**Hotel delivery robot: product brief**

**Who needs it**
- A rental firm that places robots in hotels. The robot takes an order from reception to the room by itself, rides the lift, calls the guest, hands over and returns to its dock.
- Units move between hotels, get knocked by luggage and lifts, and are repaired on site with hand tools. A damaged cover must not mean a new robot.

**Goals**
- One locked bay for an order of 220 × 200 × 200 mm and 10 kg, with its floor at least 550 mm up
- 8 hours' work per charge
- 1 m/s on the level
- Ramps of 1:12 and sills of 10 mm, loaded
- Notices people, suitcases, glass doors and trays left on the floor

**Security and safety**
- The shut bay resists a 100 N push on its door, also when switched off or flat.
- The moving door presses with no more than 50 N.
- A stop button halts wheels and door without relying on software.
- A spilt 250 ml drink must not reach the electronics.

**Limits**
- At most 600 mm across and 1.1 m high
- At most 45 kg empty, for two people to lift
- Indoors, on carpet and on hard floors that are mopped

**Must fit our existing dock**
- Two sprung poles on the robot's centre line, 108 and 130 mm above the floor, pressing with up to 10 N each
- 29.4 V, up to 5 A
- Infrared beacon 166 mm above the floor

**Volume and cost**
- 3,000 a year
- A mid-priced product: cost matters, but a robot out of service costs the renter more.

**Making**
- We assemble and test in house. Our suppliers cover casting, machining, printing, extrusion, tube and sheet work, plastic, rubber and foam moulding, electronics and finishing.

The designer's answer:

**What ramps and sills ask of the wheels**

I plan for 34 kg empty, so 44 kg with an order. A 1:12 ramp takes 44 × 9.81 / 12 = 36 N, and speeding up at 1.2 m/s² another 53 N. On 140 mm tyres that is 89 N × 0.07 m / 2 = 3.1 N m per wheel. Bought hub motors rated at 5 N m, 9 peak, cover it without gears or chains. At 160 rpm they give 1.17 m/s.

The sill is harder. A 75 mm castor wheel needs a push of 0.93 times its load to mount a 10 mm edge (25.5/27.5 from its geometry). I estimate 145 N on the leading pair, so about 135 N, or 4.7 N m per motor. The tyre then has to climb the same edge, which asks for a grip of 36/60 = 0.60.

Grip needs load on the tyres. With drive wheels and castors fixed to one rigid base, a 10 mm strip under the leading castors lifts the tyres about 5 mm off the floor. Sprung drive wheels stay down, but their springs don't answer to the 10 kg payload. So each side gets a rocker: drive wheel behind a pin, leading castor ahead of it. The pin is 68 mm ahead of the axle and the trailing castor touches at 138 mm, so in forward travel the tyre gets 70/138, about half, of what the pin carries. Two more castors hold up the dock end.

Each rocker is a 30 × 40 mm aluminium beam, milled because it needs an axle slot, a bushed bore and a seat for the castor arm. It turns on a chrome-plated 12 mm pin in a fork sawn from hollow aluminium profile. An 8 mm steel plate squeezes the motor's axle flats. Rubber buffers end the swing at 6 degrees up and 8 down.

**A locked door in a round tower**

A hinged door would swing at least 220 mm into the corridor, where luggage tears it off. A rising panel wants 200 mm of free height just where the screen and speakers belong. In a round tower the door can be a curved leaf that turns about the tower's axis and slides between bay and cover. It needs 90 degrees and no room outside.

Two ball bearings carry the leaf on the floor of an acetal track, three more guide it, and an arm on a central pivot steadies its top. A gear motor turns a 30-tooth brass pinion in an acetal rack, a segment of a 300-tooth ring, ten to one. The controller's current limit holds the door to 5.8 N m, which is 29 N at its 197 mm radius. The closing edge has a soft rubber lip.

For the lock, a magnet that needs current would open a flat robot. A worm gear would hold, but after a stop nobody could push the door off a trapped hand. I choose a spring-applied brake on the motor that only current releases. It holds 0.08 N m × 51 × 10 = 41 N m, or 207 N at the leaf. While the door is ajar the board keeps the brake released, so a hand can slide it. If power failed then, the spring would clamp the door at once, even on a hand. So two capacitors of 10 mF sit behind a diode on the door board and feed only its logic and the brake. They charge through 100 ohms, at no more than 29.4 / 100 = 0.3 A, since the rush into empty capacitors could blow the 3.5 A fuse. A second diode lets them discharge past the resistor. The 2 W coil has 288 ohms, so they fall from 24 to 12 V in 288 × 0.02 × ln 2 = 4 s, or some 3 s with 0.3 W for the logic. The end switches are dead by then, so the logic goes by what they last showed, and a shut door stays locked. That the brake stays released down to 12 V is to be tested.

The bay is a one-piece ABS liner with a loose spill tray. Starting up a ramp at 1.2 m/s² tilts a spilt drink by 1/12 + 1.2/9.81 = 0.21, and 250 ml then stands 23 mm deep at the door end. A 6 mm rim would lose most of it, so the tray is 26 mm high, 24.6 mm inside. With the door open, its sill drips into a gutter on the door track, and a hose leads from there down through the base plate.

**Seeing out without losing the tower**

A lidar on the cap would look over suitcases. In the skirt it would compete with battery and wheels. At about 290 mm it sees legs and luggage, but it needs a slot round the whole leading half, so the tower must stand on something behind it. That is a folded hat of 3 mm steel, 200 mm wide and 88 mm high. A 100 N sideways knock at the cap pulls one leg up with 100 × 729 / 197 = 370 N. The leg's foot is screwed down 22.5 mm further out, and bends at its two screw holes with 370 × 22.5 / 155 mm³ = 54 MPa, far below mild steel's 235.

Lidar misses glass and trays, so two sonars sit in the leading skirt, and a depth camera in the cap looks down 25 degrees and meets the floor about 1.8 m ahead. A second camera looks out on the door side. A foam bumper over a ribbon switch is the last resort.

**Frame and covers**

I considered a self-supporting moulded body. Every knock would then go into the structure, and a cracked panel would strip the robot. So a frame carries everything: a 4 mm steel base plate, where weight helps, then aluminium plates on hexagon posts and 20 mm slotted profile. These are laser-cut, turned or sawn, with no tooling to pay off.

The covers are injection moulded. Vacuum-formed ones would need cheaper tools, but 3,000 sets a year would each want trimming and bonded-on fixings; only the spill tray is formed that way. Moulding asks for even walls of about 3 mm, draft, and edges where the tool can part. The skirts are PC-ABS, since they meet the walls first, and their ribs pass a knock to the base plate and light ring. The upper covers are painted ABS, the door tinted polycarbonate.

**Power, cables and order of work**

Eight hours at 60 W is 480 Wh. The dock's 29.4 V suits seven lithium cells in series, 25.2 V nominal. With 20 Ah that would be 504 Wh, too little once the pack has lost 5%. Allowing a fifth of wear takes 480 / 0.8 = 600 Wh, so I choose 25 Ah, which gives 630 Wh. Its 35 cells, 21 mm thick and 70 mm long, lie seven by five in a case of 170 × 115 × 110 mm. The pack lies between the wheels and comes out downward. Driver, power board and control board sit on a shelf above it.

Cables rise through the hat behind the lidar, then beside the liner on the side the open door never reaches. The cap is wired on the bench and joins by two leads.

Assembly runs upward: base with castors and rockers, shelf, deck with lidar, tower frame, bay, door, cap, shells. Battery and skirts go on last and so come off first. Each skirt has four screws from below. Behind them are the fuses, motor plugs and wheel clamps.

**Verdicts**

- Size: met, 498 × 513 mm of the 600 allowed and 976 mm high of 1,100.
- Mass: 34 kg is an estimate, to be weighed, as are the 42 kg that the steadier base will bring.
- Order size: met for 220 × 200 × 200 mm. The clear mouth is about 246 mm wide, up to the open door's lip, and 218 mm high over the tray's rim; the bay is over 230 mm deep at 220 mm width. Its floor is at 625 mm, over the 550 asked.
- 10 kg: to be tested. The liner's 3 mm floor spans 210 mm between feet and may sag under one heavy bottle.
- 8 hours: to be tested. At an average of 60 W a new pack gives 10.5 hours, and one that has lost a fifth 8.4. That leaves 504 / 8 - 60 = 3 W for wheel brakes and the heavier base, whose draw is still to be worked out.
- Speed: met, 1.17 m/s for the 1 asked.
- Ramp: the steady climb is met, at 1.3 of the rated 5 N m. The tyres carry about what the leading castors do, so a start at 1.2 m/s² asks for a grip of 89 / 145 = 0.61; if they slip in tests, it must be gentler. Braking downhill amounts to 2.0 m/s², and I estimate that 2.1 lifts the dock castors, so this is to be tested. That's too close; the larger base below must widen it.
- 10 mm sill: to be tested, since a grip of 0.60 is near what rubber gives on a clean floor.
- Floors: deep carpet is to be tested, since the castor wheels are only 22 mm wide. The base plate is powder-coated against mop water; the hub motors' sealing is to be asked of their maker.
- Detection: to be tested. The bumper covers only 40 degrees to each side and serves only at creeping speed.
- Door lock: the brake holds twice the 100 N. The gearbox then sees 2.0 N m at rest against a running rating of 1.5, to be tested. The rack's acetal teeth take 19.7 / 0.15 = 131 N, and a push straight in bends the leaf; both are still to be worked out. A pry bar will beat it.
- Door force: missed at the top, where a hand can reach the leaf's edge as near as 96 mm to the axis, and it presses with 5.8 / 0.096 = 60 N. The current limit must come down to 4.7 N m. At the rim the steady push is 29 N, but the motor's turning rotor adds a blow at first touch, to be tested.
- Stop: missed on a ramp, met by wiring on the level. One contact cuts the door motor at once and the drive supply 1.2 s later; the other tells the driver to brake. If its firmware fails, the robot runs on for 1.17 × 1.2 = 1.4 m before the shorted motors brake it; whether that will do is to be asked of the renter. On a ramp only the shorted motors then hold the robot, and it will creep, as they give no torque at rest. Each motor needs a spring-applied brake, whose torque, wiring and room in the hub are to be worked out. At the 55 kg that the brief allows with an order, the ramp pulls with 45 N, so it must hold over 45 × 0.07 / 2 = 1.6 N m, yet together with the shorted motors it must not lift the dock castors when power fails at speed, to be tested.
- Spill: to be tested. The tray keeps 250 ml in on a start uphill with 1 mm to spare, but a wave, or an order that lies against the low rim, can lift it over. On the move the shut door's foot covers the gutter, so what slops past the sill's seal can reach the door's bearings; it needs a way into the gutter.
- Dock: heights met, with contacts at 108 and 130 mm and the receiver at 166; the leads suit 5 A. The poles' 20 N can push unpowered wheels away, so the wheel brakes must hold the robot there.
- Repair on site: to be timed.
- Cost: not costed.

The weakest point is steadiness, and the need to take knocks from luggage is missed. I estimate that about 45 N sideways at the top lifts wheels of the empty robot, and that 25 N from the door side tips the body 6 degrees onto its buffers. Moving the pins forward would help, but would take load off the tyres. I keep the grip, so the base must grow to the 600 mm allowed, with wheels, castors and pins spread in proportion. That alone gains only 600 / 513, a sixth, so a thicker base plate must also bring the robot to about 42 kg; by 42 / 34 more it should then stand some 65 and 36 N, still to be tried against luggage. Also, a flat robot opens only once a charger is plugged in, and if power fails with the door ajar, a hand has some 3 s to pull free before the brake holds the door there. A keyed hand release for that brake must answer both.

**Too easily tipped to release**

The larger, heavier base, the wheel brakes, the door's lower current limit, its hand release and the way into the gutter aren't in the model that follows yet. All five hold up its release.

design.py (build123d, millimetres) builds the pieces and their assembly, and ends with product, the parts list, where each made piece names the folder of its shop programs. Its other words: bodies: what moves as one, the first standing still; joins: how the copies of a body hold; joints: a tree, each at 0 in the pose drawn; stops: copies that meet at the end of a range; couples: gears, screws, belts and cables; rolls: how it runs on the floor; order: each copy with the way it comes from, and how far; show: about six seconds of the product at work; along: threaded on before the wire is fixed; bends: pressed aside as the other moves; in_place: wound, tied or threaded where it sits; carries: the load of its use; yearly: how many are made in a year; spec: the ratings, loads, sizes and flows of such a product; drives: what moves each axis; tools: tool points with their payload; harnesses: wires and cables with their ends, holds and runs, cut to length. Part 1 of 4:

FILE: design.py
"""Hotel delivery robot: two hub motors on rockers and four castors under a round tower with one locked bay.

The door looks toward -y and the lidar slot, which leads, toward +y. Bearings are degrees about z, from the door toward +x.
"""

import math
from functools import cache

from build123d import *


UP = (Align.CENTER, Align.CENTER, Align.MIN)
DOWN = (Align.CENTER, Align.CENTER, Align.MAX)
FAR, HIGH = 300, 1000  # beyond and above every cover
CLEAR = {3: 3.4, 4: 4.5, 5: 5.5, 6: 6.6}  # ISO 273 clearance holes

# Covers
WALL, TALL_WALL = 3, 3.5
SEAM = 0.6
DRAFT, LEAST_DRAFT, SHUT_OFF = 1, 0.6, 4  # degrees; the last where a mould's halves shut on each other
COVE, RIB_COVE = WALL / 2, 0.8  # radii in the inside corners of mouldings: between walls; at a rib's root
BOSS_D, PILOT_D, PILOT_DEPTH = 7, 2.8, 11  # for 3.5 mm thread-forming screws
WELL_D = 11  # sunk seats of M4 screws
SUNK_HEAD_D = 6.72  # ISO 10642 M3
RIB_T, RIB_H, RIB_PLAY = 2, 8, 0.4
FINGER_T, FINGER_W, FINGER_L = 1.4, 5, 8  # level ribs that reach across an upright seam

# Skirt: (radius, z)
SKIRT_R, HEM_Z, HEM_IN_R, HEM_ROUND = 249, 36, 232.5, 8
SKIRT_LINE = [(237.5, 44), (242, 76), (246.5, 120), (SKIRT_R, 165), (247.5, 197), (244, 221.5)]
SKIRT_LIP_R, SKIRT_LIP_H = 240, 4.5  # stands inside the light ring
SKIRT_TABS = {side: [(-182, 120), (-x, y), (x, y), (182, 120)] for side, x, y in ((-1, 46, 212), (1, 26, 215))}  # beside each half's castor wells
SKIRT_TAB_W, SKIRT_TAB_L, SKIRT_RIB_XS = 16, 40, [x for x, _ in SKIRT_TABS[-1]]
SKIRT_HOLE_D = 4.8  # ISO 273 coarse for M4, which takes the scatter of a half's shrinkage
SKIRT_FINGER_ZS = {-1: (90, 150), 1: (175, 205)}
VENT_Z, VENT_PITCH, VENT_W, VENT_H = 137, 25, 26, 6
DOCK_EYE_Z, DOCK_EYE_D = 166, 10
CONTACT_ZS, CONTACT_W, CONTACT_H, CONTACT_T = (130, 108), 36, 11, 1
CONTACT_FACE_Y, CONTACT_FOOT_Y, CONTACT_SCREW_X = 248.5, 231, 28
SOCKET_Z, SOCKET_D, SOCKET_RIM_D, SOCKET_SEAT_D, SOCKET_SEAT_Y = 85, 16, 21, 27, 241
SONAR_XS, SONAR_Y, SONAR_Z, SONAR_D = (-70, 70), 241, 166, 18
BUMPER_Z, BUMPER_H, BUMPER_R, BUMPER_FULL, BUMPER_END_R, BUMPER_HALF = 57, 22, 264, 18, 246, 40  # 15 ahead of the belly, and run out toward the sides
RIBBON_W, RIBBON_T, RIBBON_HALF = 12, 3, 39  # the switch under the bumper's foam

# Light ring
RING_Z, RING_TOP, RING_R, RING_TOP_R = 222, 250, 244, 240
RING_BACK_R, RING_IN_R, RING_SCREW_R, RING_SCREWS = 222.5, 206, 212, (-75, -25, 25, 75)
RING_SLOT = 2  # travel of the outer screws in their slots
RING_LIP_R, RING_LIP_H = 236, 3  # locates the jacket
RING_GATE_R, RING_GATE_D = 229, 4  # the sprue's pad on the flange, as high as the lip
LED_Z, LED_H, LED_T, LED_HALF = 229, 10, 2, 82

# Jacket: its outline (radius, z), and the curves (y, z) that trim it as seen from the side
JACKET_LINE = [(240, 250.5), (230.5, 315), (222.5, 395), (216.5, 490), (213, 630), (212, 780), (211, 920)]
DOOR_SIDE_TRIM = [(-238, 322), (-226, 354), (-203.5, 415), (-189.5, 455), (-172, 513), (-160.5, 565), (-151, 630), (-145, 710), (-141.5, 785), (-139, 822), (-133, 843), (-120, 855), (-98, 862), (-50, 872), (5, 883)]
SLOT_SIDE_TRIM = [(-5, 881), (50, 893), (90, 902), (112, 904), (135, 894), (153, 866), (168, 828), (186, 793), (204, 773), (220, 762)]
SILL_Z = 630
LAP_END_Y = -50  # the laps behind the cheeks stop short of the side strips
CORE_R, JAMB_R, COLLAR_R = 204, 201, 206.6  # shield; the jacket's edge beside the door; its edge round the cap
TRIM_ROUND, JAMB_ROUND = 3.5, 1.2  # along the jacket's trimmed edge; on the edges that the door passes
SHIELD_PLAY, BEVEL_LAND = 0.3, 0.6  # the bevel round the shield ends in a land
SLOT_FLOOR, SLOT_MID, SLOT_ROOF, SLOT_END_Y, SLOT_FULL_Y = 272, 290, 309, 6, 45
SLOT_LIP_Y = 230.4  # a small land for the gate
SHOULDER_SCREWS = [(-165, 70), (-70, 175), (70, 175), (165, 70)]
STRIP_Z, STRIP_L, STRIP_W, STRIP_SUNK, STRIP_PROUD = 599, 366, 40, 1, 0.6
RAIL_X, RAIL_SCREW_Y, RAIL_SCREW_ZS = 207.5, 9, (612, 660, 755)  # screws under the strips
SEAM_PLATE_X, SEAM_PLATE_Z, SEAM_PLATE_L = 213.5, 451, 24  # joins the shells under each strip's lower end
SEAM_SCREW_Z = SEAM_PLATE_Z + SEAM_PLATE_L / 4
MAGNET_D, MAGNET_T, MAGNETS = 6, 4, [(SEAM_PLATE_X, SEAM_PLATE_Z - SEAM_PLATE_L / 4), (RAIL_X, 600), (RAIL_X, 740)]  # hold a strip on seam plate and rail: (x, z)
SLOT_SCREWS = [(-117, 299), (117, 299)]  # (x, z), sunk in the slot's back wall
SHELL_RIB_XS, SHELL_RIB_TOP, SHELL_FINGER_ZS = (-120, -40, 40, 120), 740, {-1: (335, 395, 550), 1: (365, 510)}
SHELL_BOSSES = [(-132, 362), (132, 362)]  # (x, z)

# Shield and windows: half outlines (x, z)
SHIELD_LINE = [(0, 390), (113, 472), (146, SILL_Z)]
SHIELD_BOSSES = [(-85, 445), (85, 445), (-64, 535), (64, 535)]
WINDOW_TOP = [(0, 472.5), (36, 471.5), (71.5, 453)]
WINDOW_FOOT = [(0, 416), (34, 423.8), (71.5, 453)]
WINDOW_TIP = 2  # the window stands so far round these lines
WINDOW_T, WINDOW_LAP, WINDOW_FLANGE = 1.8, 4, 1.5
EYE_Z, EYE_W, EYE_H = 815, 100, 44  # window of the leading camera

# Cap: (radius, z) and planes (z on the axis, slope in degrees)
CAP_LINE = [(206.3, 752), (204.2, 870), (199, 995)]
CAP_HEM_Z, CAP_APRON_Y = 834, 140  # the hem drops to an apron on the leading side
CAP_CROWN, CAP_ROUND = [(-215, 883), (0, 950), (215, 977)], 11  # the top as seen from the side: (y, z)
DISH, DISH_R, DISH_END_Y, DISH_ROUND, DISH_RIM = (943, 8), 170, 112, 14, 12
PAD, PAD_W, PAD_L, PAD_Y, PAD_CORNER, PAD_ROUND, PAD_FOOT = (961, 5), 212, 164, 86, 16, 5, 6
NOTCH_HORN, NOTCH_CORNER, NOTCH_MID_Y = (151, -138), (91, -78), -99
SCREEN_W, SCREEN_L, SCREEN_Y = 166, 125, 89
MIC_Y, MIC_RING_R, MIC_HOLE_D, MIC_HOLE_L = -45, 36, 2.5, WALL + 4
MIC_SEAT, MIC_D = (935, 10), 88
GRILLE_X, GRILLE_Y, GRILLE_PITCH, GRILLE_HOLE_D = 122, 4, 5.5, 2
GRILLE_OPEN_R, GRILLE_BLIND = 16, 1.5  # only the holes over a speaker's cone go through; the others are so deep
MEMBRANE_T, MIC_MEMBRANE_D = 0.3, 10  # waterproof acoustic membranes under every open hole
PILLARS = {70: [(-98, 150), (98, 150)], 35: [(-165, -60), (-172, 12)]}  # lengths and places of the spacers that carry the cap
CAP_BOSSES, INSERT_D, INSERT_HOLE_D, INSERT_L = [spot for spots in PILLARS.values() for spot in spots], 5, 4.8, 6
HEM_SCREW_Y, HEM_SCREW_Z, HEM_INSERT_D, HEM_HOLE_D, HEM_INSERT_L = 5, 844, 4, 3.8, 4  # the side rails carry the cap by its hem
STOP_Z, POWER_Z, BUTTON_D = 932, 892, 16
STOP_SEATS, POWER_SEATS = (202.8, 198.9), (204, 200.3)  # y of each button's rim and nut

# Door
DOOR_R, DOOR_HALF, DOOR_TRAVEL = 197, 49, 90
DOOR_FOOT_Z, DOOR_SHOULDER_Z, DOOR_ROUND, DOOR_TOP = 608, 883, 28, (92, 904)
DOOR_PLAY = 2  # under the cap
DOOR_FLANGE_R, DOOR_LAND_R = 183.5, 77
DOOR_FOOT_SCREWS, DOOR_TOP_SCREWS = (189, (-35, -12, 12, 35)), (84, (-20, 0, 20))  # radius, bearings
LIP_AHEAD, LIP_GRIP, LIP_LEG = 10, 6, 0.6  # soft profile on the closing edge: its nose, and its legs' length and thickness

# Chassis
STEEL_T, PLATE_T, HEAVY_T, SHEET_T = 3, 4, 5, 1.5
BASE_Z, BASE_R = HEM_Z + WALL, 227
BASE_TOP = BASE_Z + PLATE_T
BASE_EDGE = 0.3  # outline and battery cut-out are broken so far on both faces, and drawn square
CASTOR_X, CASTOR_Y, CASTOR_WELL_D = 96, 146, 116  # the dock pair, as far out as it can swivel inside the hem
LEAD_X, LEAD_Y, LEAD_SWING = 70, 156, 7  # the lead pair, which swings so far each way with the rockers
CASTOR_H, CASTOR_D, CASTOR_W, CASTOR_TRAIL, CASTOR_PLATE, CASTOR_PLATE_T, CASTOR_HOLES = 95, 75, 22, 18, 56, 2.5, 42
BRIDGE_POSTS, POST_FLATS, POST_THREAD, POST_DRILLED = [(-154, 92), (0, 165), (154, 92)], 14, 16, 21
BRIDGE_LINE = [(128, 178), (176, 80), (138, 80), (106, 114), (62, 114), (32, 148)]  # half outline
BRIDGE_TOP, STUD_L, POST_D = CASTOR_H + HEAVY_T, 30, POST_FLATS / math.cos(math.radians(30))
LEAD_POSTS, DOCK_POSTS = BRIDGE_POSTS, [(-x, -y) for x, y in BRIDGE_POSTS]
POSTS = LEAD_POSTS + DOCK_POSTS
DECK_TOP, DECK_R = RING_TOP - WALL, 219
DECK_Z = DECK_TOP - PLATE_T
BATTERY, BATTERY_STOP_Y = (110, 170, 115), 30
BATTERY_LEAD_Y, HATCH, HATCH_CORNER, HATCH_SCREWS = -66, (150, 186), 30, [(x, y) for x in (-66, 66) for y in (-46, 46)]
COVER_W, COVER_SCREW_X = 64, 22
COVER_SCREWS = [(x, y) for x in (-COVER_SCREW_X, COVER_SCREW_X) for y in (-99, 99)]
FOAM, FOAM_FITTED = (150, 16, 5), 3.5
BUFFER_D, BUFFER_H, BUFFER_STUD_L = 10, 8, 6

# Wheels
WHEEL_X, TYRE_D, TYRE_W = 170, 140, 45
AXLE_Z = TYRE_D / 2
HUB_D, HUB_W, AXLE_D, AXLE_FLATS = 108, 52, 15, 13
WHEEL_WELL_X, WHEEL_WELL_L = 140, 148  # open to the rim, so that a motor draws out of its loosened clamp

# Suspension: on each side one rocker carries a drive wheel and a lead castor, so the tyre keeps its share of weight and payload over a sill
ROCKER_X, ROCKER_Y, ROCKER_Z = 116, 68, 92  # the pin: further ahead steadies the tower, further back loads the tyres
ROCKER_DIP, ROCKER_RISE = 8, 6  # degrees: the tyre on a 15 mm strip; the castor on a 20 mm step
CARRIER_W, CARRIER_H, CARRIER_TAIL, CARRIER_NOSE, LEAD_IN = 30, 40, -46, 120, 0.5
TAIL_STEP_L, TAIL_STEP_H, ARM_SEAT_L, ARM_PITCH, ARM_THREAD, ARM_DRILLED = 22, 6, 30, 16, 13, 17
CLAMP_L, CLAMP_T, CLAMP_PITCH, CLAMP_HEAD_D, CLAMP_SCREW_L, CLAMP_SQUEEZE = 46, 8, (15, 29), 11, 40, 0.5  # the screws are tightened in turn to 4 N m, with thread lock
PIN_D, PIN_PLAY, PIN_L = 12, 0.03, 55  # f7
BUSH_D, BUSH_L, BUSH_FLANGE_D, BUSH_FLANGE_T = 14, 12, 20, 1  # ISO 3547 flanged bushes
CLIP_T, CLIP_GROOVE_D, CLIP_GROOVE_W, CLIP_BACK, CLIP_LUG, CLIP_HOLE_D = 1, 11.5, 1.1, 1.8, 3.3, 1.7  # DIN 471 12 x 1
FORK_GAP, FORK_WALL, FORK_FOOT, FORK_H, FORK_L = CARRIER_W + 2 * BUSH_FLANGE_T + 0.4, 8, 14, 74, 38
FORK_SCREWS, FORK_DOWELS, DOWEL_D, DOWEL_L = [(-10, -10), (10, 10)], [(-10, 10), (10, -10)], 5, 10
DOWEL_SLOT_RUN, DOWEL_SLOT_W, DOWEL_SLOT_H = 1, DOWEL_D + 0.05, 7  # the first dowel places a fork; the second only clocks it, in a slot that points at the first
DOWEL_SLOT_ENDS = [Vector(FORK_DOWELS[1]) + (Vector(FORK_DOWELS[1]) - Vector(FORK_DOWELS[0])).normalized() * side * DOWEL_SLOT_RUN / 2 for side in (-1, 1)]
STOP_D, STOP_H, STOP_YS = 20, 15, (-36, 99)  # rubber buffers under each rocker's tail and nose
FORK_W = FORK_GAP + 2 * FORK_WALL
CLIP_X = FORK_W / 2 + 0.1
CARRIER_Z = AXLE_Z - AXLE_FLATS / 2 + CLAMP_SQUEEZE
CARRIER_TOP = CARRIER_Z + CARRIER_H
CLAMP_Z = AXLE_Z - AXLE_FLATS / 2 - CLAMP_T
AXLE_SLOT_W, AXLE_SLOT_H = AXLE_D + 0.1, AXLE_FLATS - CLAMP_SQUEEZE
CLAMP_HEAD_H = CARRIER_TOP - CLAMP_Z - CLAMP_SCREW_L
ARM_SEAT_Y, ARM_SEAT_H, BORE_H = CARRIER_NOSE - ARM_SEAT_L / 2, CASTOR_H - CARRIER_Z, ROCKER_Z - CARRIER_Z
FORK_TOP, FORK_STUD_L = BASE_TOP + FORK_H, 20
FORKS = [(-ROCKER_X, ROCKER_Y), (ROCKER_X, ROCKER_Y)]
ROCKER_STOPS = [(x, y) for x, _ in FORKS for y in STOP_YS]

# Shelf and boards: (middle, size)
SHELF_W, SHELF_L, SHELF_LIP = 282, 300, 14
SHELF_Z, SHELF_POSTS = FORK_TOP + CASTOR_H - BASE_TOP, [(-128, -60), (128, -60)]  # it also stands on a spacer on each fork
STANDOFF_D, STANDOFF_H, CLINCH_D, BOARD_T, BOARD_MARGIN, BOARD_CORNER = 4.2, 8, 5.4, 1.6, 5, 3
POWER_BOARD, CONTROL_BOARD, DOOR_BOARD = ((0, -106), (170, 84)), ((0, 106), (110, 70)), ((0, 505), (96, 60))
DRIVER, DRIVER_SCREWS = (96, 100, 28), [(x, y) for x in (-40, 40) for y in (-55, 55)]
FLANGE_T, DISPLAY_FLANGE_T = 3, 2  # of bought boxes
GROMMET_D, GROMMET_BORE, GROMMET_RIM_D, GROMMET_LIP = 30, 24, 36, 2
SHELF_WAYS = [(-80, -30), (80, -30), (112, -85)]

# Lidar and riser
LIDAR_Y, LIDAR_BASE, LIDAR_BASE_H, LIDAR_HEAD_D, LIDAR_H, LIDAR_HOLES = 118, 56, 23, 48, 60, 40
LIDAR_PLATE, LIDAR_PLATE_HOLES = (96, 60), (80, 40)
RISER_Y, RISER_L, RISER_W, RISER_FOOT, RISER_NUT_D = -62, 116, 200, 35, 6.4
RISER_FOOT_SCREWS = [(x, y) for x in (-121, 121) for y in (-104, -20)]
RISER_TOP_SCREWS = [(x, y) for x in (-78, 78) for y in (-104, -20)]
TRUNK_WAY, LIDAR_WAY, HEAD_WAY, CAMERA_WAY = (-45, -55), (20, -55), (-162, 50), (0, 150)
ROOF_WAY, CAP_MOUNT_R, CAP_MOUNT_Z = (40, 44), 200.4, 894

# Tower
TOWER_Z, TOWER_PLATE, TOWER_PLATE_Y = 335, (260, 302), -10
BAY_Z, BAY_R, ROOF_Z, ROOF_R, ROOF_NOTCH_R, ROOF_NOTCH_HALF = 586, 198, 868, 188, 96, 46
TOWER_TOP, BAY_TOP, ROOF_TOP = TOWER_Z + PLATE_T, BAY_Z + PLATE_T, ROOF_Z + PLATE_T
PROFILE, PROFILE_BORE, PROFILE_SLOT = 20, 5, 6.2  # 20 x 20 slotted profile
UPRIGHTS = [(x, y) for x in (-110, 110) for y in (-55, 55)]
HEAD_POSTS, POST_PIN_X, POST_PIN_D, POST_PIN_L = [(-58, 152), (58, 152)], 9, 6, 10
POST_PINS = [(x + side * POST_PIN_X, y) for x, y in HEAD_POSTS for side in (-1, 1)]  # stand in the posts' slots, and so set the door's pivot over its track
LINTEL_T, LINTEL_FLANGE, LINTEL_R, LINTEL_SCREWS = 2.8, 16, 182, [(-115, -97), (0, -86), (115, -97)]
LINTEL_GATE, STUB_ROOM = (ROOF_NOTCH_R - LINTEL_FLANGE / 2, 10), 7  # a sprue's stub lies in a hole of the plate
SLOT_BRACKET_W, SLOT_BRACKET_L, SLOT_BRACKET_SCREWS = 24, 28, [(x + u, -18) for x, _ in SLOT_SCREWS for u in (-6, 6)]
BULKHEAD_Y, BULKHEAD_W, BULKHEAD_LIP, BULKHEAD_SCREWS = -165, 196, 23, [(-70, -151), (70, -151)]
BULKHEAD_TOP_SCREWS = [(-30, -151), (30, -151)]
RAIL_W, RAIL_T, RAIL_TOP, RAIL_FOOT, RAIL_FOOT_SCREWS = 32, 3, 852, 54, [(162, -8), (162, 8)]
RAIL_NECK_Z, RAIL_NECK_W = 768, 21
COMPUTER, COMPUTER_Y, COMPUTER_SCREWS = (150, 104, 45), 82, [(x, y) for x in (-81, 81) for y in (-35, 35)]
ROUTER, ROUTER_Y, ROUTER_SCREWS = (96, 70, 25), 75, [(-54, 0), (54, 0)]
DISPLAY, DISPLAY_SCREWS, DISPLAY_POST_D, DISPLAY_POST_H = (100, 70, 20), [(-56, 0), (56, 0)], 7.1, 10
CAMERA, CAMERA_HOLES, CAMERA_Z = (90, 25, 25), 45, 446
EYE_BACK, EYE_DIP, EYE_BRACKET_W, EYE_SCREWS = (163, 834), 25, 64, [(-20, 160), (20, 160)]
STRAP_TOP, STRAP_W, STRAP_T, STRAP_SCREWS = 955, 24, 2, [(-96, SCREEN_Y), (96, SCREEN_Y)]
SCREEN_RIM, SCREEN_T = 6, 7
BUTTON_DEPTH, SOCKET_DEPTH, PANEL_NUT, SENSOR_L, MOUNT_W, MOUNT_H = 30, 18, (19, 3), 20, 19, 4.5
SPEAKER_X, SPEAKER_Y, SPEAKER_D, SPEAKER_H = 136, 44, 40, 5.5

# Bay
LINER_W, LINER_BACK_Y, LINER_R, LINER_CORNER, LINER_Z, MOUTH_W = 280, 120, 189, 45, 621, 262
LINER_FEET = [(-105, -15), (105, -15), (-40, -115), (40, -115), (-72, 55), (72, 55)]
LINER_TABS = [(x, y) for x in (-147, 147) for y in (-80, 5)]
TRAY_T, TRAY_H = 1.4, 26  # keeps 250 ml in while the robot starts up a ramp
SILL_R, SILL_H, SILL_T, SILL_HALF = 191, 7, 2, 39  # the liner's lip over the door's track
SEAL_MEET_R, SEAL_HALF = 195.5, 45  # two pile seals part for the leaf, and close the slot behind it

# Door drive
TRACK_R, TRACK_W, TRACK_H, TRACK_PLAY, TRACK_LUG, TRACK_LUG_R = 180, 22, 11.5, 0.7, (10, 12, 4.5), 164
TRACK_SCREWS = (TRACK_LUG_R, (28, 62))  # countersunk: they fix the track on both sides of the pinion
TRACK_SLOTS, TRACK_SLOT = (TRACK_LUG_R, (-40, -6, 96, 130)), 1.6  # slots along the arc hold its radius, and let the acetal shrink and grow
ROLLER_D, ROLLER_W, ROLLER_BORE, ROLLERS = 16, 5, 5, (TRACK_R, (-40, 6, 40))  # 625 ball bearings
LOAD_BEARINGS, LOAD_ROLLER_Z = (-28, 28), BAY_TOP + WALL + ROLLER_D / 2  # two more, on radial axles, carry the door on the groove's floor
HANGER_W, HANGER_IN_R, HANGER_R, HANGER_SCREWS = 20, 153, TRACK_R - ROLLER_W / 2 - 1, [(-5, -159), (5, -159)]
BUFFERS = (TRACK_R, (-44.2, 134.2))
DOOR_CARRIER_IN_R, DOOR_CARRIER_OUT_R = 150, 195
DOOR_CARRIER_Z = DOOR_FOOT_Z - HEAVY_T
MODULE, PINION_TEETH, RACK_TEETH, BACKLASH, GEAR_W, RACK_W = 1, 30, 300, 0.12, 6, 7.5
RACK_OUT_R, RACK_RIM_R, RACK_HALF, RACK_SCREWS = 164, 153.5, 48.6, (158.5, (-44, -22, 0, 22, 44))
RACK_GATE = (RACK_SCREWS[0], 5)
PINION_Z, PINION_HUB_D, PINION_HUB_H, SHAFT_D, SHAFT_FLAT, SHAFT_FLAT_L, SHAFT_OUT, SHAFT_IN = 590.6, 18, 5.2, 8, 7, 15, 20, 12
PINION_R = MODULE * (RACK_TEETH - PINION_TEETH) / 2
GEARBOX_L, GEARBOX_BOSS_D, GEARBOX_BOSS_H, GEARBOX_HOLES, GEARBOX_THREAD = 39.5, 22, 2.5, [(-14, 0), (0, -14), (14, 0), (0, 14)], 7
DOOR_MOTOR_D, DOOR_MOTOR_L = 36, 130  # gearbox, motor, brake and encoder
FLAG_W, FLAG_IN_R, FLAG_OUT_R, FLAG_BEARINGS, FLAG_SCREWS = 18, 132, 171, (-38, 38), [(0, -156), (0, -165)]  # steel targets on the carrier
SWITCH_D, SWITCH_L, SWITCH_R, SWITCH_GAP, SWITCH_NUT = 12, 45, 139, 1.5, (17, 4)  # M12 x 1; the nuts set the gap, under half the 3.2 that is assured
SWITCH_BEARINGS = (FLAG_BEARINGS[0] - 1, DOOR_TRAVEL + FLAG_BEARINGS[1] + 1)  # at each end a flag just covers the whole face
GUTTER_R, GUTTER_HALF, GUTTER_WALL, DRAIN_R, DRAIN_BEARING, SPIGOT_L, SPIGOT_BORE = 200.4, 48.3, 2, 194.7, -15, 16, 3.6  # under the sill's slot, outside the rollers' groove
HOSE_D, HOSE_BORE, HOSE_WAY, HOSE_BEND_ZS = 8, 6, (-30, -190), (420, 270)
ARM_Z, ARM_HUB_R, ARM_HALF = DOOR_TOP[1] - WALL - STEEL_T, 15, 27
PIVOT_D, PIVOT_PIN_D, PIVOT_BUSH_D, PIVOT_BUSH_L, PIVOT_FLANGE_D, PIVOT_PLAY = 20, 10, 12, 4, 18, 0.06
PIVOT_BUSH_Z, PIVOT_FLOAT = ARM_Z - 1, 0.8  # the pivot only steadies the door
PIVOT_SHOULDER, PIVOT_TOP, PIVOT_THREAD = PIVOT_BUSH_Z - PIVOT_FLOAT, PIVOT_BUSH_Z + PIVOT_BUSH_L + PIVOT_FLOAT, 12

# Middle lines of the folded sheets
COVER_TOP = BASE_Z + BATTERY[2] + FOAM_FITTED + SHEET_T / 2
COVER_HALF = BATTERY[1] / 2 + 0.7 + SHEET_T / 2
COVER_FOLD = [(-COVER_HALF - 21, BASE_TOP + SHEET_T / 2), (-COVER_HALF, BASE_TOP + SHEET_T / 2), (-COVER_HALF, COVER_TOP)]
SHELF_FOLD = [(-SHELF_W / 2, SHELF_Z - SHELF_LIP), (-SHELF_W / 2, SHELF_Z + SHEET_T / 2)]
RISER_FOLD = [(-RISER_W / 2 - RISER_FOOT, DECK_TOP + STEEL_T / 2), ((STEEL_T - RISER_W) / 2, DECK_TOP + STEEL_T / 2), ((STEEL_T - RISER_W) / 2, TOWER_Z - STEEL_T / 2)]
CONTACT_FOLD = [(-CONTACT_SCREW_X - 12, -CONTACT_T / 2), ((CONTACT_T - CONTACT_W) / 2, -CONTACT_T / 2), ((CONTACT_T - CONTACT_W) / 2, CONTACT_FACE_Y - CONTACT_FOOT_Y - CONTACT_T / 2)]
COVER_FOLD, SHELF_FOLD, RISER_FOLD, CONTACT_FOLD = [half + [(-u, v) for u, v in half[::-1]] for half in (COVER_FOLD, SHELF_FOLD, RISER_FOLD, CONTACT_FOLD)]
BULKHEAD_FOLD = [(BULKHEAD_Y + BULKHEAD_LIP, TOWER_TOP + SHEET_T / 2), (BULKHEAD_Y + SHEET_T / 2, TOWER_TOP + SHEET_T / 2), (BULKHEAD_Y + SHEET_T / 2, BAY_Z - SHEET_T / 2), (BULKHEAD_Y + BULKHEAD_LIP, BAY_Z - SHEET_T / 2)]
RAIL_FOLD = [(RAIL_X - RAIL_FOOT, BAY_Z - RAIL_T / 2), (RAIL_X - RAIL_T / 2, BAY_Z - RAIL_T / 2), (RAIL_X - RAIL_T / 2, RAIL_TOP)]
SLOT_BRACKET_FOLD = [(-SLOT_BRACKET_L, TOWER_Z - STEEL_T / 2), ((SEAM - STEEL_T) / 2, TOWER_Z - STEEL_T / 2), ((SEAM - STEEL_T) / 2, SLOT_MID + 1)]
HANGER_FOLD = [(-HANGER_IN_R, DOOR_FOOT_Z + STEEL_T / 2), (STEEL_T / 2 - HANGER_R, DOOR_FOOT_Z + STEEL_T / 2), (STEEL_T / 2 - HANGER_R, LOAD_ROLLER_Z - 6)]
EYE_SEAT = Plane(Location((0, *EYE_BACK), (-90 - EYE_DIP, 0, 0)))
EYE_LOW = EYE_SEAT.from_local_coords((0, CAMERA[1] / 2 - 2, -RAIL_T / 2))
EYE_FOLD = [(EYE_LOW.Y, EYE_LOW.Z), (EYE_LOW.Y + (ROOF_Z - RAIL_T / 2 - EYE_LOW.Z) * math.tan(math.radians(EYE_DIP)), ROOF_Z - RAIL_T / 2), (EYE_SCREWS[0][1] - 7, ROOF_Z - RAIL_T / 2)]


def polar(radius, bearing):
    return radius * math.sin(math.radians(bearing)), -radius * math.cos(math.radians(bearing))


def lean(height, angle=DRAFT):
    return height * math.tan(math.radians(angle))


def level(z):
    return Plane.XY.offset(z)


def across(y):
    """An upright plane at y, drawn in (x, z); it looks toward the door."""
    return Plane.XZ.offset(-y)


def sloped(plane, sunk=0):
    z, slope = plane
    return Plane(Location((0, 0, z), (slope, 0, 0))).offset(-sunk)


def inset(points, by):
    """A curve's points, moved square to it toward its right."""
    moved = []
    for k, (u, v) in enumerate(points):
        way = (Vector(points[min(k + 1, len(points) - 1)]) - Vector(points[max(k - 1, 0)])).normalized()
        moved.append((u + by * way.Y, v - by * way.X))
    return moved


def both_sides(half):
    return [(-x, z) for x, z in half[:0:-1]] + half


def radius_at(line, z):
    """The radius of a turned outline at a height."""
    curve = Edge.make_spline([Vector(p) for p in line])
    return curve.find_intersection_points(Axis((0, z, 0), (1, 0, 0)))[0].X


def round_corners(sketch, spots, radius):
    """Rounds these corners of the sketch that is being drawn."""
    fillet([sketch.vertices().sort_by_distance(spot)[0] for spot in spots], radius)


def boss(plane, length, cored=PILOT_DEPTH, d=BOSS_D, pilot=PILOT_D):
    """A drafted screw boss whose free end lies on the plane."""
    with BuildPart() as post:
        with Locations(plane.location):
            Cone(d / 2, d / 2 + lean(length, LEAST_DRAFT), length, align=UP)
            Cone(pilot / 2 + lean(WALL, LEAST_DRAFT), pilot / 2 - lean(cored - WALL, LEAST_DRAFT), cored, align=UP, mode=Mode.SUBTRACT)
    return post.part


def upright_ribs(xs, side, radius):
    """Drafted webs along y in one half, which are RIB_T thick where they meet this radius"""
    with BuildPart() as ribs:
        for x in xs:
            with BuildSketch(across(side * math.sqrt(radius ** 2 - x ** 2))):
                with Locations((x, HIGH / 2)):
                    Rectangle(RIB_T, HIGH)
            extrude(amount=side * 50, taper=LEAST_DRAFT)
    return ribs.part


def seam_fingers(line, wall, side, zs):
    """Level ribs of one half that reach across both upright seams, behind the other half's wall"""
    with BuildPart() as fingers:
        for z in zs:
            r = radius_at(line, z) - wall - RIB_PLAY
            with BuildSketch(across(-side * FINGER_L)):
                with Locations((r - FINGER_W, z)):
                    Rectangle(3 * FINGER_W, FINGER_T, align=(Align.MIN, Align.CENTER))
            extrude(amount=-side * 75, taper=-LEAST_DRAFT)
            with BuildSketch(level(z)):
                Polygon((r, side * SEAM / 2), (r - 2, -side * 2 * FINGER_L), (FAR, -side * 2 * FINGER_L), (FAR, side * SEAM / 2), align=None)
            extrude(amount=WALL, both=True, mode=Mode.SUBTRACT)
        mirror(about=Plane.YZ)
    return fingers.part


# ---------------------------------------------------------------- skirt and light ring


@cache
def skirt_body(sunk=0):
    line = [(r - sunk, z) for r, z in SKIRT_LINE]
    (foot_r, foot_z), (top_r, top_z) = line[0], line[-1]
    lip_r, lip_z, step_z, hem_z = SKIRT_LIP_R - sunk * 0.8, top_z + SKIRT_LIP_H + sunk, top_z - sunk, HEM_Z - 2.2 + sunk * 1.1
    with BuildPart() as body:
        with BuildSketch(Plane.XZ):
            with BuildLine():
                side = Spline(*line[:-1], (top_r + sunk / 6, step_z))
                hem = TangentArc(line[0], (foot_r + sunk - HEM_ROUND - 1, hem_z), tangent=-(side % 0))
                Polyline(hem @ 1, (0, hem_z), (0, lip_z), (lip_r, lip_z), (lip_r, step_z + 0.4), side @ 1)
            make_face()
        revolve(axis=Axis.Z)
    return body.part


def skirt_half(side):
    """side: -1 toward the door, 1 toward the slot."""
    with BuildPart() as tabs:  # under the base plate
        for x, y in SKIRT_TABS[side]:
            with BuildSketch(across(side * (y + SKIRT_TAB_L))):
                with Locations((x, HEM_Z + WALL / 2)):
                    Rectangle(SKIRT_TAB_W, WALL + 2 * lean(SKIRT_TAB_L - math.sqrt(BASE_R ** 2 - (abs(x) - SKIRT_TAB_W / 2) ** 2) + y, LEAST_DRAFT))
            extrude(amount=side * (SKIRT_TAB_L + SKIRT_TAB_W / 2), taper=LEAST_DRAFT)
        Cylinder(HEM_IN_R + 0.2, RING_Z, mode=Mode.INTERSECT)
        with Locations(*[(x, side * y, HEM_Z) for x, y in SKIRT_TABS[side]]):
            Cylinder(4, WALL, align=UP)
            Hole(SKIRT_HOLE_D / 2)
    foot_r, top_r, top_z = BASE_R + RIB_PLAY, RING_BACK_R + RIB_PLAY, RING_Z + WALL
    with BuildPart() as ribs:  # they take a knock to the base plate's edge and the light ring's back wall
        add(upright_ribs(SKIRT_RIB_XS, side, SKIRT_R))
        with BuildSketch(Plane.XZ):
            Polygon((foot_r, BASE_Z - 1), (FAR, BASE_Z - 1), (FAR, top_z + 2), (top_r, top_z), (top_r, RING_Z - 6), (SKIRT_R - WALL - RIB_H, DOCK_EYE_Z), (foot_r, BASE_TOP + 6), align=None)
        revolve(axis=Axis.Z, mode=Mode.INTERSECT)
        add(seam_fingers(SKIRT_LINE, WALL, side, SKIRT_FINGER_ZS[side]))
        add(skirt_body(WALL / 2), mode=Mode.INTERSECT)
    with BuildPart() as half:
        add(skirt_body())
        add(skirt_body(WALL), mode=Mode.SUBTRACT)
        Cylinder(HEM_IN_R, RING_Z, align=UP, mode=Mode.SUBTRACT)
        split(bisect_by=across(side * SEAM / 2), keep=Keep.BOTTOM if side > 0 else Keep.TOP)
        add(tabs.part)
        add(ribs.part)
    return half.part


def socket_seat(grown=0):
    with BuildPart() as seat:
        with Locations(Plane((0, grown - SOCKET_SEAT_Y, SOCKET_Z), z_dir=(0, -1, 0)).location):
            Cone(SOCKET_SEAT_D / 2 - 1 + grown, SOCKET_SEAT_D / 2 + 1 + grown, 8, align=UP)
    return seat.part


def make_dock_skirt():
    with BuildPart() as skirt:
        for z in CONTACT_ZS:
            for x in (-CONTACT_SCREW_X, CONTACT_SCREW_X):
                add(boss(Plane((x, -CONTACT_FOOT_Y, z), z_dir=(0, -1, 0)), 20))
        with Locations(Plane((0, WALL - SOCKET_SEAT_Y, SOCKET_Z), z_dir=(0, -1, 0)).location):
            Cone(SOCKET_SEAT_D / 2 + 1.5, SOCKET_SEAT_D / 2 + 2, 8, align=UP)
        add(skirt_body(WALL / 2), mode=Mode.INTERSECT)
        add(skirt_half(-1))
        add(socket_seat(), mode=Mode.SUBTRACT)
        with BuildSketch(across(-CONTACT_FOOT_Y)):
            with Locations((0, DOCK_EYE_Z)):
                Circle(DOCK_EYE_D / 2)
            with Locations(*[(0, z) for z in CONTACT_ZS]):
                RectangleRounded(CONTACT_W + 1, CONTACT_H + 1, 1)
            with Locations((0, SOCKET_Z)):
                Circle(SOCKET_D / 2 + 0.2)
        extrude(amount=30, mode=Mode.SUBTRACT)
    return skirt.part


def make_lead_skirt():
    with BuildPart() as skirt:
        add(skirt_half(1))
        with BuildSketch(across(FAR)):
            with Locations((0, VENT_Z)), GridLocations(0, VENT_PITCH, 1, 3):
                SlotOverall(VENT_W, VENT_H)
            with Locations(*[(x, SONAR_Z) for x in SONAR_XS]):  # sonars and the bumper's lead
                Circle(SONAR_D / 2)
            with Locations((0, BUMPER_Z)):
                Circle(5)
        extrude(amount=FAR - BASE_R, mode=Mode.SUBTRACT)
    return skirt.part


def ribbon_room(half):
    """The ribbon switch's section, run into the skirt and turned so far each way from the lead."""
    face, low, high = radius_at(SKIRT_LINE, BUMPER_Z) + RIBBON_T, BUMPER_Z - RIBBON_W / 2, BUMPER_Z + RIBBON_W / 2
    return arc_of([(BASE_R, low - 2), (face, low), (face, high), (BASE_R, high + 2)], 180 - half, 180 + half)


def make_bumper():
    """A soft foam crescent over the ribbon switch"""
    with BuildPart() as bumper:
        with BuildSketch(Plane.XZ) as section:
            with Locations(((BASE_R + BUMPER_R) / 2, BUMPER_Z)):
                Trapezoid(BUMPER_H + 2, BUMPER_R - BASE_R, 85, rotation=-90)
            fillet(section.vertices().group_by(Axis.X)[-1], 5)
        revolve(axis=Axis.Z)
        with BuildSketch():
            with BuildLine():
                face = ThreePointArc(*[polar(BUMPER_R + 0.5, 180 + a) for a in (-BUMPER_FULL, 0, BUMPER_FULL)])
                right = TangentArc(face @ 0, polar(BUMPER_END_R, 180 - BUMPER_HALF), tangent=-(face % 0))
                left = TangentArc(face @ 1, polar(BUMPER_END_R, 180 + BUMPER_HALF), tangent=face % 1)
                Polyline(right @ 1, (0, 0), left @ 1)
            make_face()
        extrude(amount=RING_Z, dir=(0, 0, 1), mode=Mode.INTERSECT)
        add([skirt_body(), ribbon_room(60)], mode=Mode.SUBTRACT)
    return bumper.part


def make_light_ring():
    """Half of the ring: a diffuser wall, a back wall for the light strip, and a flange that lies on the deck."""
    under, slope = RING_TOP - WALL, (RING_R - RING_TOP_R) / (RING_TOP - RING_Z)
    draft = lean(under - RING_Z, LEAST_DRAFT)
    left, *middle, right = [polar(RING_SCREW_R, a) for a in RING_SCREWS]
    with BuildPart() as ring:
        with BuildSketch(Plane.XZ) as section:
            Polygon((RING_R, RING_Z), (RING_TOP_R, RING_TOP), (RING_LIP_R, RING_TOP), (RING_LIP_R - 0.4, RING_TOP + RING_LIP_H), (RING_LIP_R - 1.8, RING_TOP + RING_LIP_H),
                    (RING_LIP_R - 2, RING_TOP), (RING_IN_R, RING_TOP), (RING_IN_R - 0.1, under), (RING_BACK_R - 2 - draft, under), (RING_BACK_R - 2, RING_Z), (RING_BACK_R, RING_Z),
                    (RING_BACK_R + draft, under), (RING_TOP_R - WALL + WALL * slope, under), (RING_R - WALL, RING_Z), align=None)
            round_corners(section, [(RING_TOP_R - WALL, under)], COVE)
            round_corners(section, [(RING_BACK_R - 2, under), (RING_BACK_R, under), (RING_LIP_R - 2, RING_TOP)], RIB_COVE)
        revolve(axis=Axis.Z)
        split(bisect_by=across(-SEAM / 4))
        with Locations((0, -RING_GATE_R, RING_TOP)):
            Cone(RING_GATE_D / 2 + lean(RING_LIP_H, 5), RING_GATE_D / 2, RING_LIP_H, align=UP)
        with BuildSketch(level(RING_TOP)):  # the middle screws locate it
            with Locations(*middle):
                Circle(CLEAR[4] / 2)
            with Locations(left, right):
                SlotCenterToCenter(RING_SLOT, CLEAR[4])
        extrude(amount=-WALL, mode=Mode.SUBTRACT)
    return ring.part


# ---------------------------------------------------------------- jacket


@cache
def jacket_body(sunk=0):
    """The turned outside of the tower, or a body that lies so far under it and runs past its foot."""
    line = [(r - sunk, z) for r, z in JACKET_LINE]
    (foot_r, foot_z), (top_r, top_z) = line[0], line[-1]
    below = [(foot_r, foot_z - 1), (0, foot_z - 1)] if sunk else [(0, foot_z)]
    with BuildPart() as body:
        with BuildSketch(Plane.XZ):
            with BuildLine():
                Spline(*line)
                Polyline(line[0], *below, (0, top_z), line[-1])
            make_face()
        revolve(axis=Axis.Z)
    return body.part


def round_trim(body, sunk):
    """Rounds the edge in which the trim meets the turned outside of the body that is being built."""
    fillet([e for e in body.edges() if (e @ 0.5).Z > SILL_Z and min(abs((e @ 0.5).X), abs((e @ 0.5).Y)) > WALL], max(TRIM_ROUND - sunk, COVE))


@cache
def door_side_body(sunk=0):
    trim = inset(DOOR_SIDE_TRIM, sunk)
    with BuildPart() as body:
        with BuildSketch(Plane.YZ):
            with BuildLine():
                Spline(*trim)
                Polyline(trim[-1], (trim[-1][0], RING_Z), (-FAR, RING_Z), (-FAR, trim[0][1]), trim[0])
            make_face()
        extrude(amount=FAR, both=True)
        split(bisect_by=across(-SEAM / 4 if sunk else -SEAM / 2))
        add(jacket_body(sunk), mode=Mode.INTERSECT)
        round_trim(body, sunk)
    return body.part


def slot_room(grown=0):
    """The lidar slot, right across the leading half; its roof rises toward the mouth."""
    run = SLOT_FULL_Y - SLOT_END_Y + grown
    with BuildPart() as room:
        with BuildSketch(Plane.YZ):
            with BuildLine():
                roof = Bezier((SLOT_END_Y - grown, SLOT_MID), (SLOT_END_Y - grown + 1, SLOT_ROOF - 4 + grown), (SLOT_FULL_Y - run / 2, SLOT_ROOF + grown - 0.5), (SLOT_FULL_Y, SLOT_ROOF + grown))
                floor = Bezier(roof @ 0, (SLOT_END_Y - grown + 1, SLOT_FLOOR + 4 - grown), (SLOT_FULL_Y - run / 2, SLOT_FLOOR - grown), (SLOT_FULL_Y, SLOT_FLOOR - grown))
                Polyline(roof @ 1, (FAR, SLOT_ROOF + grown + lean(FAR - SLOT_FULL_Y)), (FAR, SLOT_FLOOR - grown), floor @ 1)
            make_face()
        extrude(amount=FAR, both=True)
    return room.part


@cache
def slot_side_body(sunk=0):
    trim = inset(SLOT_SIDE_TRIM, sunk)
    with BuildPart() as body:
        with BuildSketch(Plane.YZ):
            with BuildLine():
                Spline(*trim)
                Polyline(trim[-1], (FAR, trim[-1][1]), (FAR, RING_Z), (trim[0][0], RING_Z), trim[0])
            make_face()
        extrude(amount=FAR, both=True)
        split(bisect_by=across(SEAM / 4 if sunk else SEAM / 2), keep=Keep.BOTTOM)
        add(jacket_body(sunk), mode=Mode.INTERSECT)
        round_trim(body, sunk)
        add(slot_room(sunk), mode=Mode.SUBTRACT)
        if sunk >= WALL:
            fillet(body.edges(Select.NEW), COVE)
    return body.part

@cache
def strip_room(side, play=SEAM):
    """All that lies over the floor of a side strip's recess; the seam round the strip takes the vestige of its gate."""
    with BuildPart() as room:
        with BuildSketch(Plane.YZ.offset(side * CORE_R)):
            with Locations((0, STRIP_Z)):
                SlotOverall(STRIP_L + 2 * play, STRIP_W + 2 * play, rotation=90)
        extrude(amount=side * (FAR - CORE_R))
        add(jacket_body(STRIP_SUNK), mode=Mode.SUBTRACT)
    return room.part


def rail_screw(side, y, z):
    """The top of a countersunk screw's head under a side strip."""
    x = math.sqrt((radius_at(JACKET_LINE, z) - STRIP_SUNK) ** 2 - y ** 2) - 0.5
    return Plane((side * round(x, 1), y, z), z_dir=(side, 0, 0)).location


def rail_seats(y):
    """Flat seats inside the jacket where it is screwed to the side rails and seam plates"""
    spots = [(RAIL_X, z) for z in RAIL_SCREW_ZS] + [(SEAM_PLATE_X, SEAM_SCREW_Z)]
    with BuildPart() as seats:
        with BuildSketch(across(math.copysign(SEAM / 2, y))):
            with Locations(*[(side * (x + lean(RAIL_W / 2, LEAST_DRAFT) + 10), z) for side in (-1, 1) for x, z in spots]):
                Rectangle(20, 12)
        extrude(amount=-math.copysign(40, y), taper=-LEAST_DRAFT)
        add(jacket_body(WALL / 2), mode=Mode.INTERSECT)
    return seats.part


def rail_holes(y):
    with BuildPart() as holes:
        with Locations(*[rail_screw(side, y, z) for side in (-1, 1) for z in (SEAM_SCREW_Z, *RAIL_SCREW_ZS)]):
            Cylinder(CLEAR[3] / 2, 6, align=DOWN)
            Cone(1, SUNK_HEAD_D / 2, SUNK_HEAD_D / 2 - 1, align=DOWN)
            Cylinder(SUNK_HEAD_D / 2, 2, align=UP)
    return holes.part


def magnet_notches():
    """The strips' magnets reach through the seam"""
    with BuildPart() as notches:
        with BuildSketch(Plane.YZ):
            with Locations(*[(0, z) for _, z in MAGNETS]):
                Circle(MAGNET_D / 2 + 1)
        extrude(amount=FAR, both=True)
    return notches.part


@cache
def door_side_jacket():
    """The jacket's door side before it is parted at the sill."""
    with BuildPart() as jacket:
        add(door_side_body())
        add(door_side_body(WALL), mode=Mode.SUBTRACT)
        with BuildSketch(Plane.XZ):
            Polygon((0, RING_Z), (CORE_R + SHIELD_PLAY, RING_Z), (CORE_R + SHIELD_PLAY, SILL_Z + SEAM), (JAMB_R, SILL_Z + SEAM), (JAMB_R, CAP_HEM_Z - SEAM), (COLLAR_R, CAP_HEM_Z - SEAM), (COLLAR_R, HIGH), (0, HIGH), align=None)
        revolve(axis=Axis.Z, mode=Mode.SUBTRACT)
        add(rail_seats(-RAIL_SCREW_Y))
        add([strip_room(-1), strip_room(1)], mode=Mode.SUBTRACT)
        add([rail_holes(-RAIL_SCREW_Y), magnet_notches()], mode=Mode.SUBTRACT)
    return jacket.part


def cheek_laps():
    """Lips on the shell's top edge that stand behind the cheeks and take their glue"""
    r = radius_at(JACKET_LINE, SILL_Z) - WALL
    with BuildPart() as laps:
        with BuildSketch(Plane.XZ):
            Polygon((r + 1, SILL_Z - 10), (r + 1, SILL_Z), (r - 0.1, SILL_Z), (r - 0.3, SILL_Z + RIB_H), (r - RIB_T, SILL_Z + RIB_H - 0.3), (r - RIB_T, SILL_Z - 3), align=None)
        revolve(axis=Axis.Z)
        with BuildSketch():
            Polygon((158, -FAR), (FAR, -FAR), (FAR, LAP_END_Y), (163, LAP_END_Y), align=None)
        extrude(amount=HIGH, mode=Mode.INTERSECT)
        mirror(about=Plane.YZ)
    return laps.part


def bevel_rim():
    """The line round the shield, seen from the door, along which the bevel is as thin as its land."""
    trim = Edge.make_spline([Vector(p) for p in DOOR_SIDE_TRIM])
    spots = [polar(CORE_R + SHIELD_PLAY, a) for a in range(0, 45, 2)]
    with BuildSketch(Plane.XZ) as rim:
        with BuildLine():
            line = Spline(*both_sides([(x, trim.find_intersection_points(Axis((y - BEVEL_LAND, 0, 0), (0, 1, 0)))[0].Y) for x, y in spots]))
            Line(line @ 0, line @ 1)
        make_face()
    return rim.sketch


def make_door_side_shell():
    with BuildPart() as shell:
        for x, z in SHELL_BOSSES:
            add(boss(Plane((x, BULKHEAD_Y, z), z_dir=(0, -1, 0)), 30, 30))
        add(seam_fingers(JACKET_LINE, TALL_WALL, -1, SHELL_FINGER_ZS[-1]))
        add(jacket_body(WALL / 2), mode=Mode.INTERSECT)
        add(door_side_jacket())
        split(bisect_by=level(SILL_Z), keep=Keep.BOTTOM)
        extrude(bevel_rim(), amount=FAR, dir=(0, -1, 0), mode=Mode.SUBTRACT)
        with BuildSketch(level(SILL_Z - 1)):  # shadow line of the seam
            Circle(FAR)
            Circle(radius_at(JACKET_LINE, SILL_Z) - 0.8, mode=Mode.SUBTRACT)
        extrude(amount=2, mode=Mode.SUBTRACT)
        add(cheek_laps())
    return shell.part


def make_right_cheek():
    with BuildPart() as cheek:
        add(door_side_jacket())
        split(bisect_by=level(SILL_Z))
        split(bisect_by=Plane.YZ)
        fillet(cheek.edges().filter_by(lambda e: e.length > 100).sort_by(Axis.X)[0], JAMB_ROUND)
    return cheek.part


def make_left_cheek():
    with BuildPart() as cheek:
        add(make_right_cheek())
        mirror(about=Plane.YZ, mode=Mode.REPLACE)
    return cheek.part


def slot_wells(wall):
    return [Plane((x, SEAM / 2, z), z_dir=(0, 1, 0)) * screw_well(SLOT_FULL_Y, wall) for x, z in SLOT_SCREWS]


def make_slot_side_shell():
    outsides, hollows = slot_wells(2), slot_wells(0)
    with BuildPart() as ribs:
        add(upright_ribs(SHELL_RIB_XS, 1, SLOT_LIP_Y))
        add(jacket_body(TALL_WALL + RIB_H), mode=Mode.SUBTRACT)
        split(bisect_by=level(SLOT_ROOF))
        split(bisect_by=sloped((SHELL_RIB_TOP, DRAFT)), keep=Keep.BOTTOM)
        add(outsides)
        add(slot_side_body(WALL / 2), mode=Mode.INTERSECT)
    with BuildPart() as fingers:
        add(seam_fingers(JACKET_LINE, WALL - 0.1, 1, SHELL_FINGER_ZS[1]))
        add(jacket_body(WALL / 2), mode=Mode.INTERSECT)
    with BuildPart() as room:
        add(slot_side_body(TALL_WALL))
        split(bisect_by=sloped((SLOT_SIDE_TRIM[0][1] - WALL, -DRAFT)), keep=Keep.BOTTOM)
    with BuildPart() as shell:
        add(slot_side_body())
        add(room.part, mode=Mode.SUBTRACT)
        split(bisect_by=level(SLOT_MID + SEAM / 2))
        split(bisect_by=across(SLOT_LIP_Y))
        with Locations((0, 0, SILL_Z)):
            Cylinder(COLLAR_R, FAR, align=UP, mode=Mode.SUBTRACT)
        add([rail_seats(RAIL_SCREW_Y), ribs.part, fingers.part])
        add([strip_room(-1), strip_room(1), *hollows], mode=Mode.SUBTRACT)
        add([rail_holes(RAIL_SCREW_Y), magnet_notches()], mode=Mode.SUBTRACT)
    return shell.part


def screw_well(depth, wall):
    """A drafted well that stands on z = 0: its outside, or without a wall its hollow and screw hole."""
    with BuildPart() as well:
        with Locations((0, 0, 0 if wall else WALL)):
            Cone(WELL_D / 2 + wall, WELL_D / 2 + wall + lean(depth), depth, align=UP)
        if not wall:
            Cylinder(CLEAR[4] / 2, WALL, align=UP)
    return well.part


def make_shoulder():
    """The jacket under the slot, with the slot's floor."""
    depth = SLOT_FLOOR - DECK_TOP - 1
    outside, hollow = screw_well(depth, 2), screw_well(depth, 0)
    with BuildPart() as shoulder:
        add(slot_side_body())
        add(slot_side_body(WALL), mode=Mode.SUBTRACT)
        split(bisect_by=level(SLOT_MID - SEAM / 2), keep=Keep.BOTTOM)
        with Locations(*[(x, y, DECK_TOP) for x, y in SHOULDER_SCREWS]):
            add(outside)
            add(hollow, mode=Mode.SUBTRACT)
        with Locations((0, LIDAR_Y, SLOT_FLOOR)):
            Hole(LIDAR_HEAD_D / 2 + 1.5)
    return shoulder.part


def make_side_strip():
    with BuildPart() as strip:
        add(strip_room(1, 0))
        add(jacket_body(-STRIP_PROUD), mode=Mode.INTERSECT)
        for x, z in MAGNETS:  # a flat seat for each
            with Locations(Plane((x + MAGNET_T, 0, z), z_dir=(1, 0, 0)).location):
                Cylinder(MAGNET_D / 2 + 0.3, radius_at(JACKET_LINE, z) - x - MAGNET_T - 0.3, align=UP)
                Cylinder(MAGNET_D / 2 + 0.1, MAGNET_T, align=DOWN, mode=Mode.SUBTRACT)
    return strip.part


# ---------------------------------------------------------------- shield and windows


def tube(inner, outer):
    with BuildPart() as wall:
        with BuildSketch():
            Circle(outer)
            Circle(inner, mode=Mode.SUBTRACT)
        extrude(amount=HIGH)
    return wall.part


def window_outline(grown):
    with BuildSketch(across(BULKHEAD_Y)) as outline:
        with BuildLine():
            for line in (WINDOW_TOP, WINDOW_FOOT):
                left, *middle, right = both_sides(line)
                crown = ThreePointArc(*middle)
                TangentArc(middle[0], left, tangent=-(crown % 0))
                TangentArc(middle[-1], right, tangent=crown % 1)
        make_face()
        offset(amount=WINDOW_TIP + grown)
    return outline.sketch


def make_shield():
    with BuildPart() as bosses:
        for x, z in SHIELD_BOSSES:
            add(boss(Plane((x, BULKHEAD_Y, z), z_dir=(0, -1, 0)), 30, 30))
        Cylinder(CORE_R - WALL / 2, SILL_Z, align=UP, mode=Mode.INTERSECT)
    with BuildPart() as shield:
        with BuildSketch(Plane.XZ):  # its rim lies behind the jacket's bevel
            with BuildLine():
                left, *middle, right = both_sides(SHIELD_LINE)
                chin = ThreePointArc(*middle)
                TangentArc(middle[0], left, tangent=-(chin % 0))
                TangentArc(middle[-1], right, tangent=chin % 1)
                Line(left, right)
            make_face()
        extrude(amount=FAR, dir=(0, -1, 0))
        add(tube(CORE_R - WALL, CORE_R), mode=Mode.INTERSECT)
        extrude(window_outline(0.3), amount=FAR, dir=(0, -1, 0), mode=Mode.SUBTRACT)
        add(bosses.part)
    return shield.part


def make_sensor_window():
    back = CORE_R - WALL
    with BuildPart() as flange:
        extrude(window_outline(WINDOW_LAP), amount=FAR, dir=(0, -1, 0))
        add(tube(back - WINDOW_FLANGE, back), mode=Mode.INTERSECT)
    with BuildPart() as hollow:
        extrude(window_outline(0.6 - WINDOW_FLANGE), amount=CORE_R + BULKHEAD_Y + 1, dir=(0, -1, 0), taper=LEAST_DRAFT)
        Cylinder(CORE_R - WINDOW_T, HIGH, align=UP, mode=Mode.INTERSECT)
    with BuildPart() as window:
        extrude(window_outline(0.4), amount=CORE_R + BULKHEAD_Y + 1, dir=(0, -1, 0), taper=LEAST_DRAFT)
        add(tube(back - WINDOW_FLANGE / 2, CORE_R), mode=Mode.INTERSECT)
        add(flange.part)
        add(hollow.part, mode=Mode.SUBTRACT)
    return window.part


def eye_outline(grown):
    with BuildSketch(across(FAR)) as outline:
        with Locations((0, EYE_Z)):
            RectangleRounded(EYE_W + 2 * grown, EYE_H + 2 * grown, 14 + grown)
    return outline.sketch


def make_camera_window():
    with BuildPart() as flange:
        extrude(eye_outline(WINDOW_LAP), amount=FAR / 2)
        add(cap_drum(WALL), mode=Mode.INTERSECT)
    with BuildPart() as hollow:
        extrude(eye_outline(-WINDOW_FLANGE), amount=FAR / 2)
        add(cap_drum(WINDOW_T), mode=Mode.INTERSECT)
    with BuildPart() as window:
        extrude(eye_outline(0), amount=FAR / 2)
        add(cap_drum(), mode=Mode.INTERSECT)
        add(flange.part)
        add(cap_drum(WALL + WINDOW_FLANGE), mode=Mode.SUBTRACT)
        add(hollow.part, mode=Mode.SUBTRACT)
    return window.part


# ---------------------------------------------------------------- cap and door


@cache
def cap_drum(sunk=0):
    foot, waist, top = [(r - sunk, z) for r, z in CAP_LINE]
    with BuildPart() as drum:
        with BuildSketch(Plane(origin=(0, 0, 0), x_dir=(0, -1, 0), z_dir=(-1, 0, 0))):
            with BuildLine():
                side = Line(foot, waist)
                TangentArc(waist, top, tangent=side % 1)
                Polyline(top, (0, top[1]), (0, foot[1]), foot)
            make_face()
        revolve(axis=Axis.Z)
    return drum.part


def notch_outline(grown):
    """The door's notch in the cap, seen from above; it leans back for draft."""
    horn, corner = Vector(NOTCH_HORN), Vector(NOTCH_CORNER)
    out = horn + (horn - corner)
    with BuildSketch(sloped((DOOR_TOP[1], -1.5))) as outline:
        with BuildLine():
            ThreePointArc((-corner.X, corner.Y), (0, NOTCH_MID_Y), corner)
            Polyline(corner, out, (out.X, -FAR), (-out.X, -FAR), (-out.X, out.Y), (-corner.X, corner.Y))
        make_face()
        fillet(outline.vertices().group_by(Axis.Y)[-1], 14)
        if grown:
            offset(amount=grown, kind=Kind.INTERSECTION)
    return outline.sketch


@cache
def cap_body(sunk=0):
    """The cap as a solid: a drum with a sloping, dished top, the screen's pad and the door's notch."""
    crown = inset(CAP_CROWN, sunk)
    with BuildPart() as dish:
        with BuildSketch(sloped(DISH, sunk)) as floor:
            Circle(DISH_R + sunk / 2)
            with Locations((0, DISH_END_Y + sunk / 2)):
                Rectangle(2 * FAR, FAR, align=(Align.CENTER, Align.MIN), mode=Mode.SUBTRACT)
            fillet(floor.vertices().group_by(Axis.Y)[-1], 20)
        extrude(amount=20, taper=-45)
        fillet(dish.faces().filter_by(GeomType.PLANE).sort_by(Axis.Z)[0].edges(), DISH_ROUND + sunk)
    with BuildPart() as pad:
        with BuildSketch(sloped(PAD, sunk + 32)):
            with Locations((0, PAD_Y)):
                RectangleRounded(PAD_W + 2 * (lean(32, 12) - sunk), PAD_L + 2 * (lean(32, 12) - sunk), PAD_CORNER + lean(32, 12) - sunk)
        extrude(amount=32, taper=12)
        fillet(pad.faces().sort_by(Axis.Z)[-1].edges(), PAD_ROUND - sunk)
    with BuildPart() as body:
        with BuildSketch(Plane.YZ):
            with BuildLine():
                ThreePointArc(*crown)
                Polyline(crown[-1], (FAR, SILL_Z), (-FAR, SILL_Z), crown[0])
            make_face()
        extrude(amount=FAR, both=True)
        add(cap_drum(sunk), mode=Mode.INTERSECT)
        extrude(notch_outline(sunk), amount=FAR, both=True, mode=Mode.SUBTRACT)
        fillet([e for e in body.edges() if e.center().Y < NOTCH_MID_Y and e.bounding_box().size.Z > 20 and e.bounding_box().size.X < 10], CAP_ROUND + 2 - sunk)
        fillet(max(body.faces(), key=lambda f: f.normal_at().Z).edges(), CAP_ROUND - sunk)
        add(dish.part, mode=Mode.SUBTRACT)
        fillet(body.edges(Select.NEW), DISH_RIM - sunk)
        add(pad.part)
        fillet(body.edges(Select.NEW), PAD_FOOT + sunk)
    return body.part
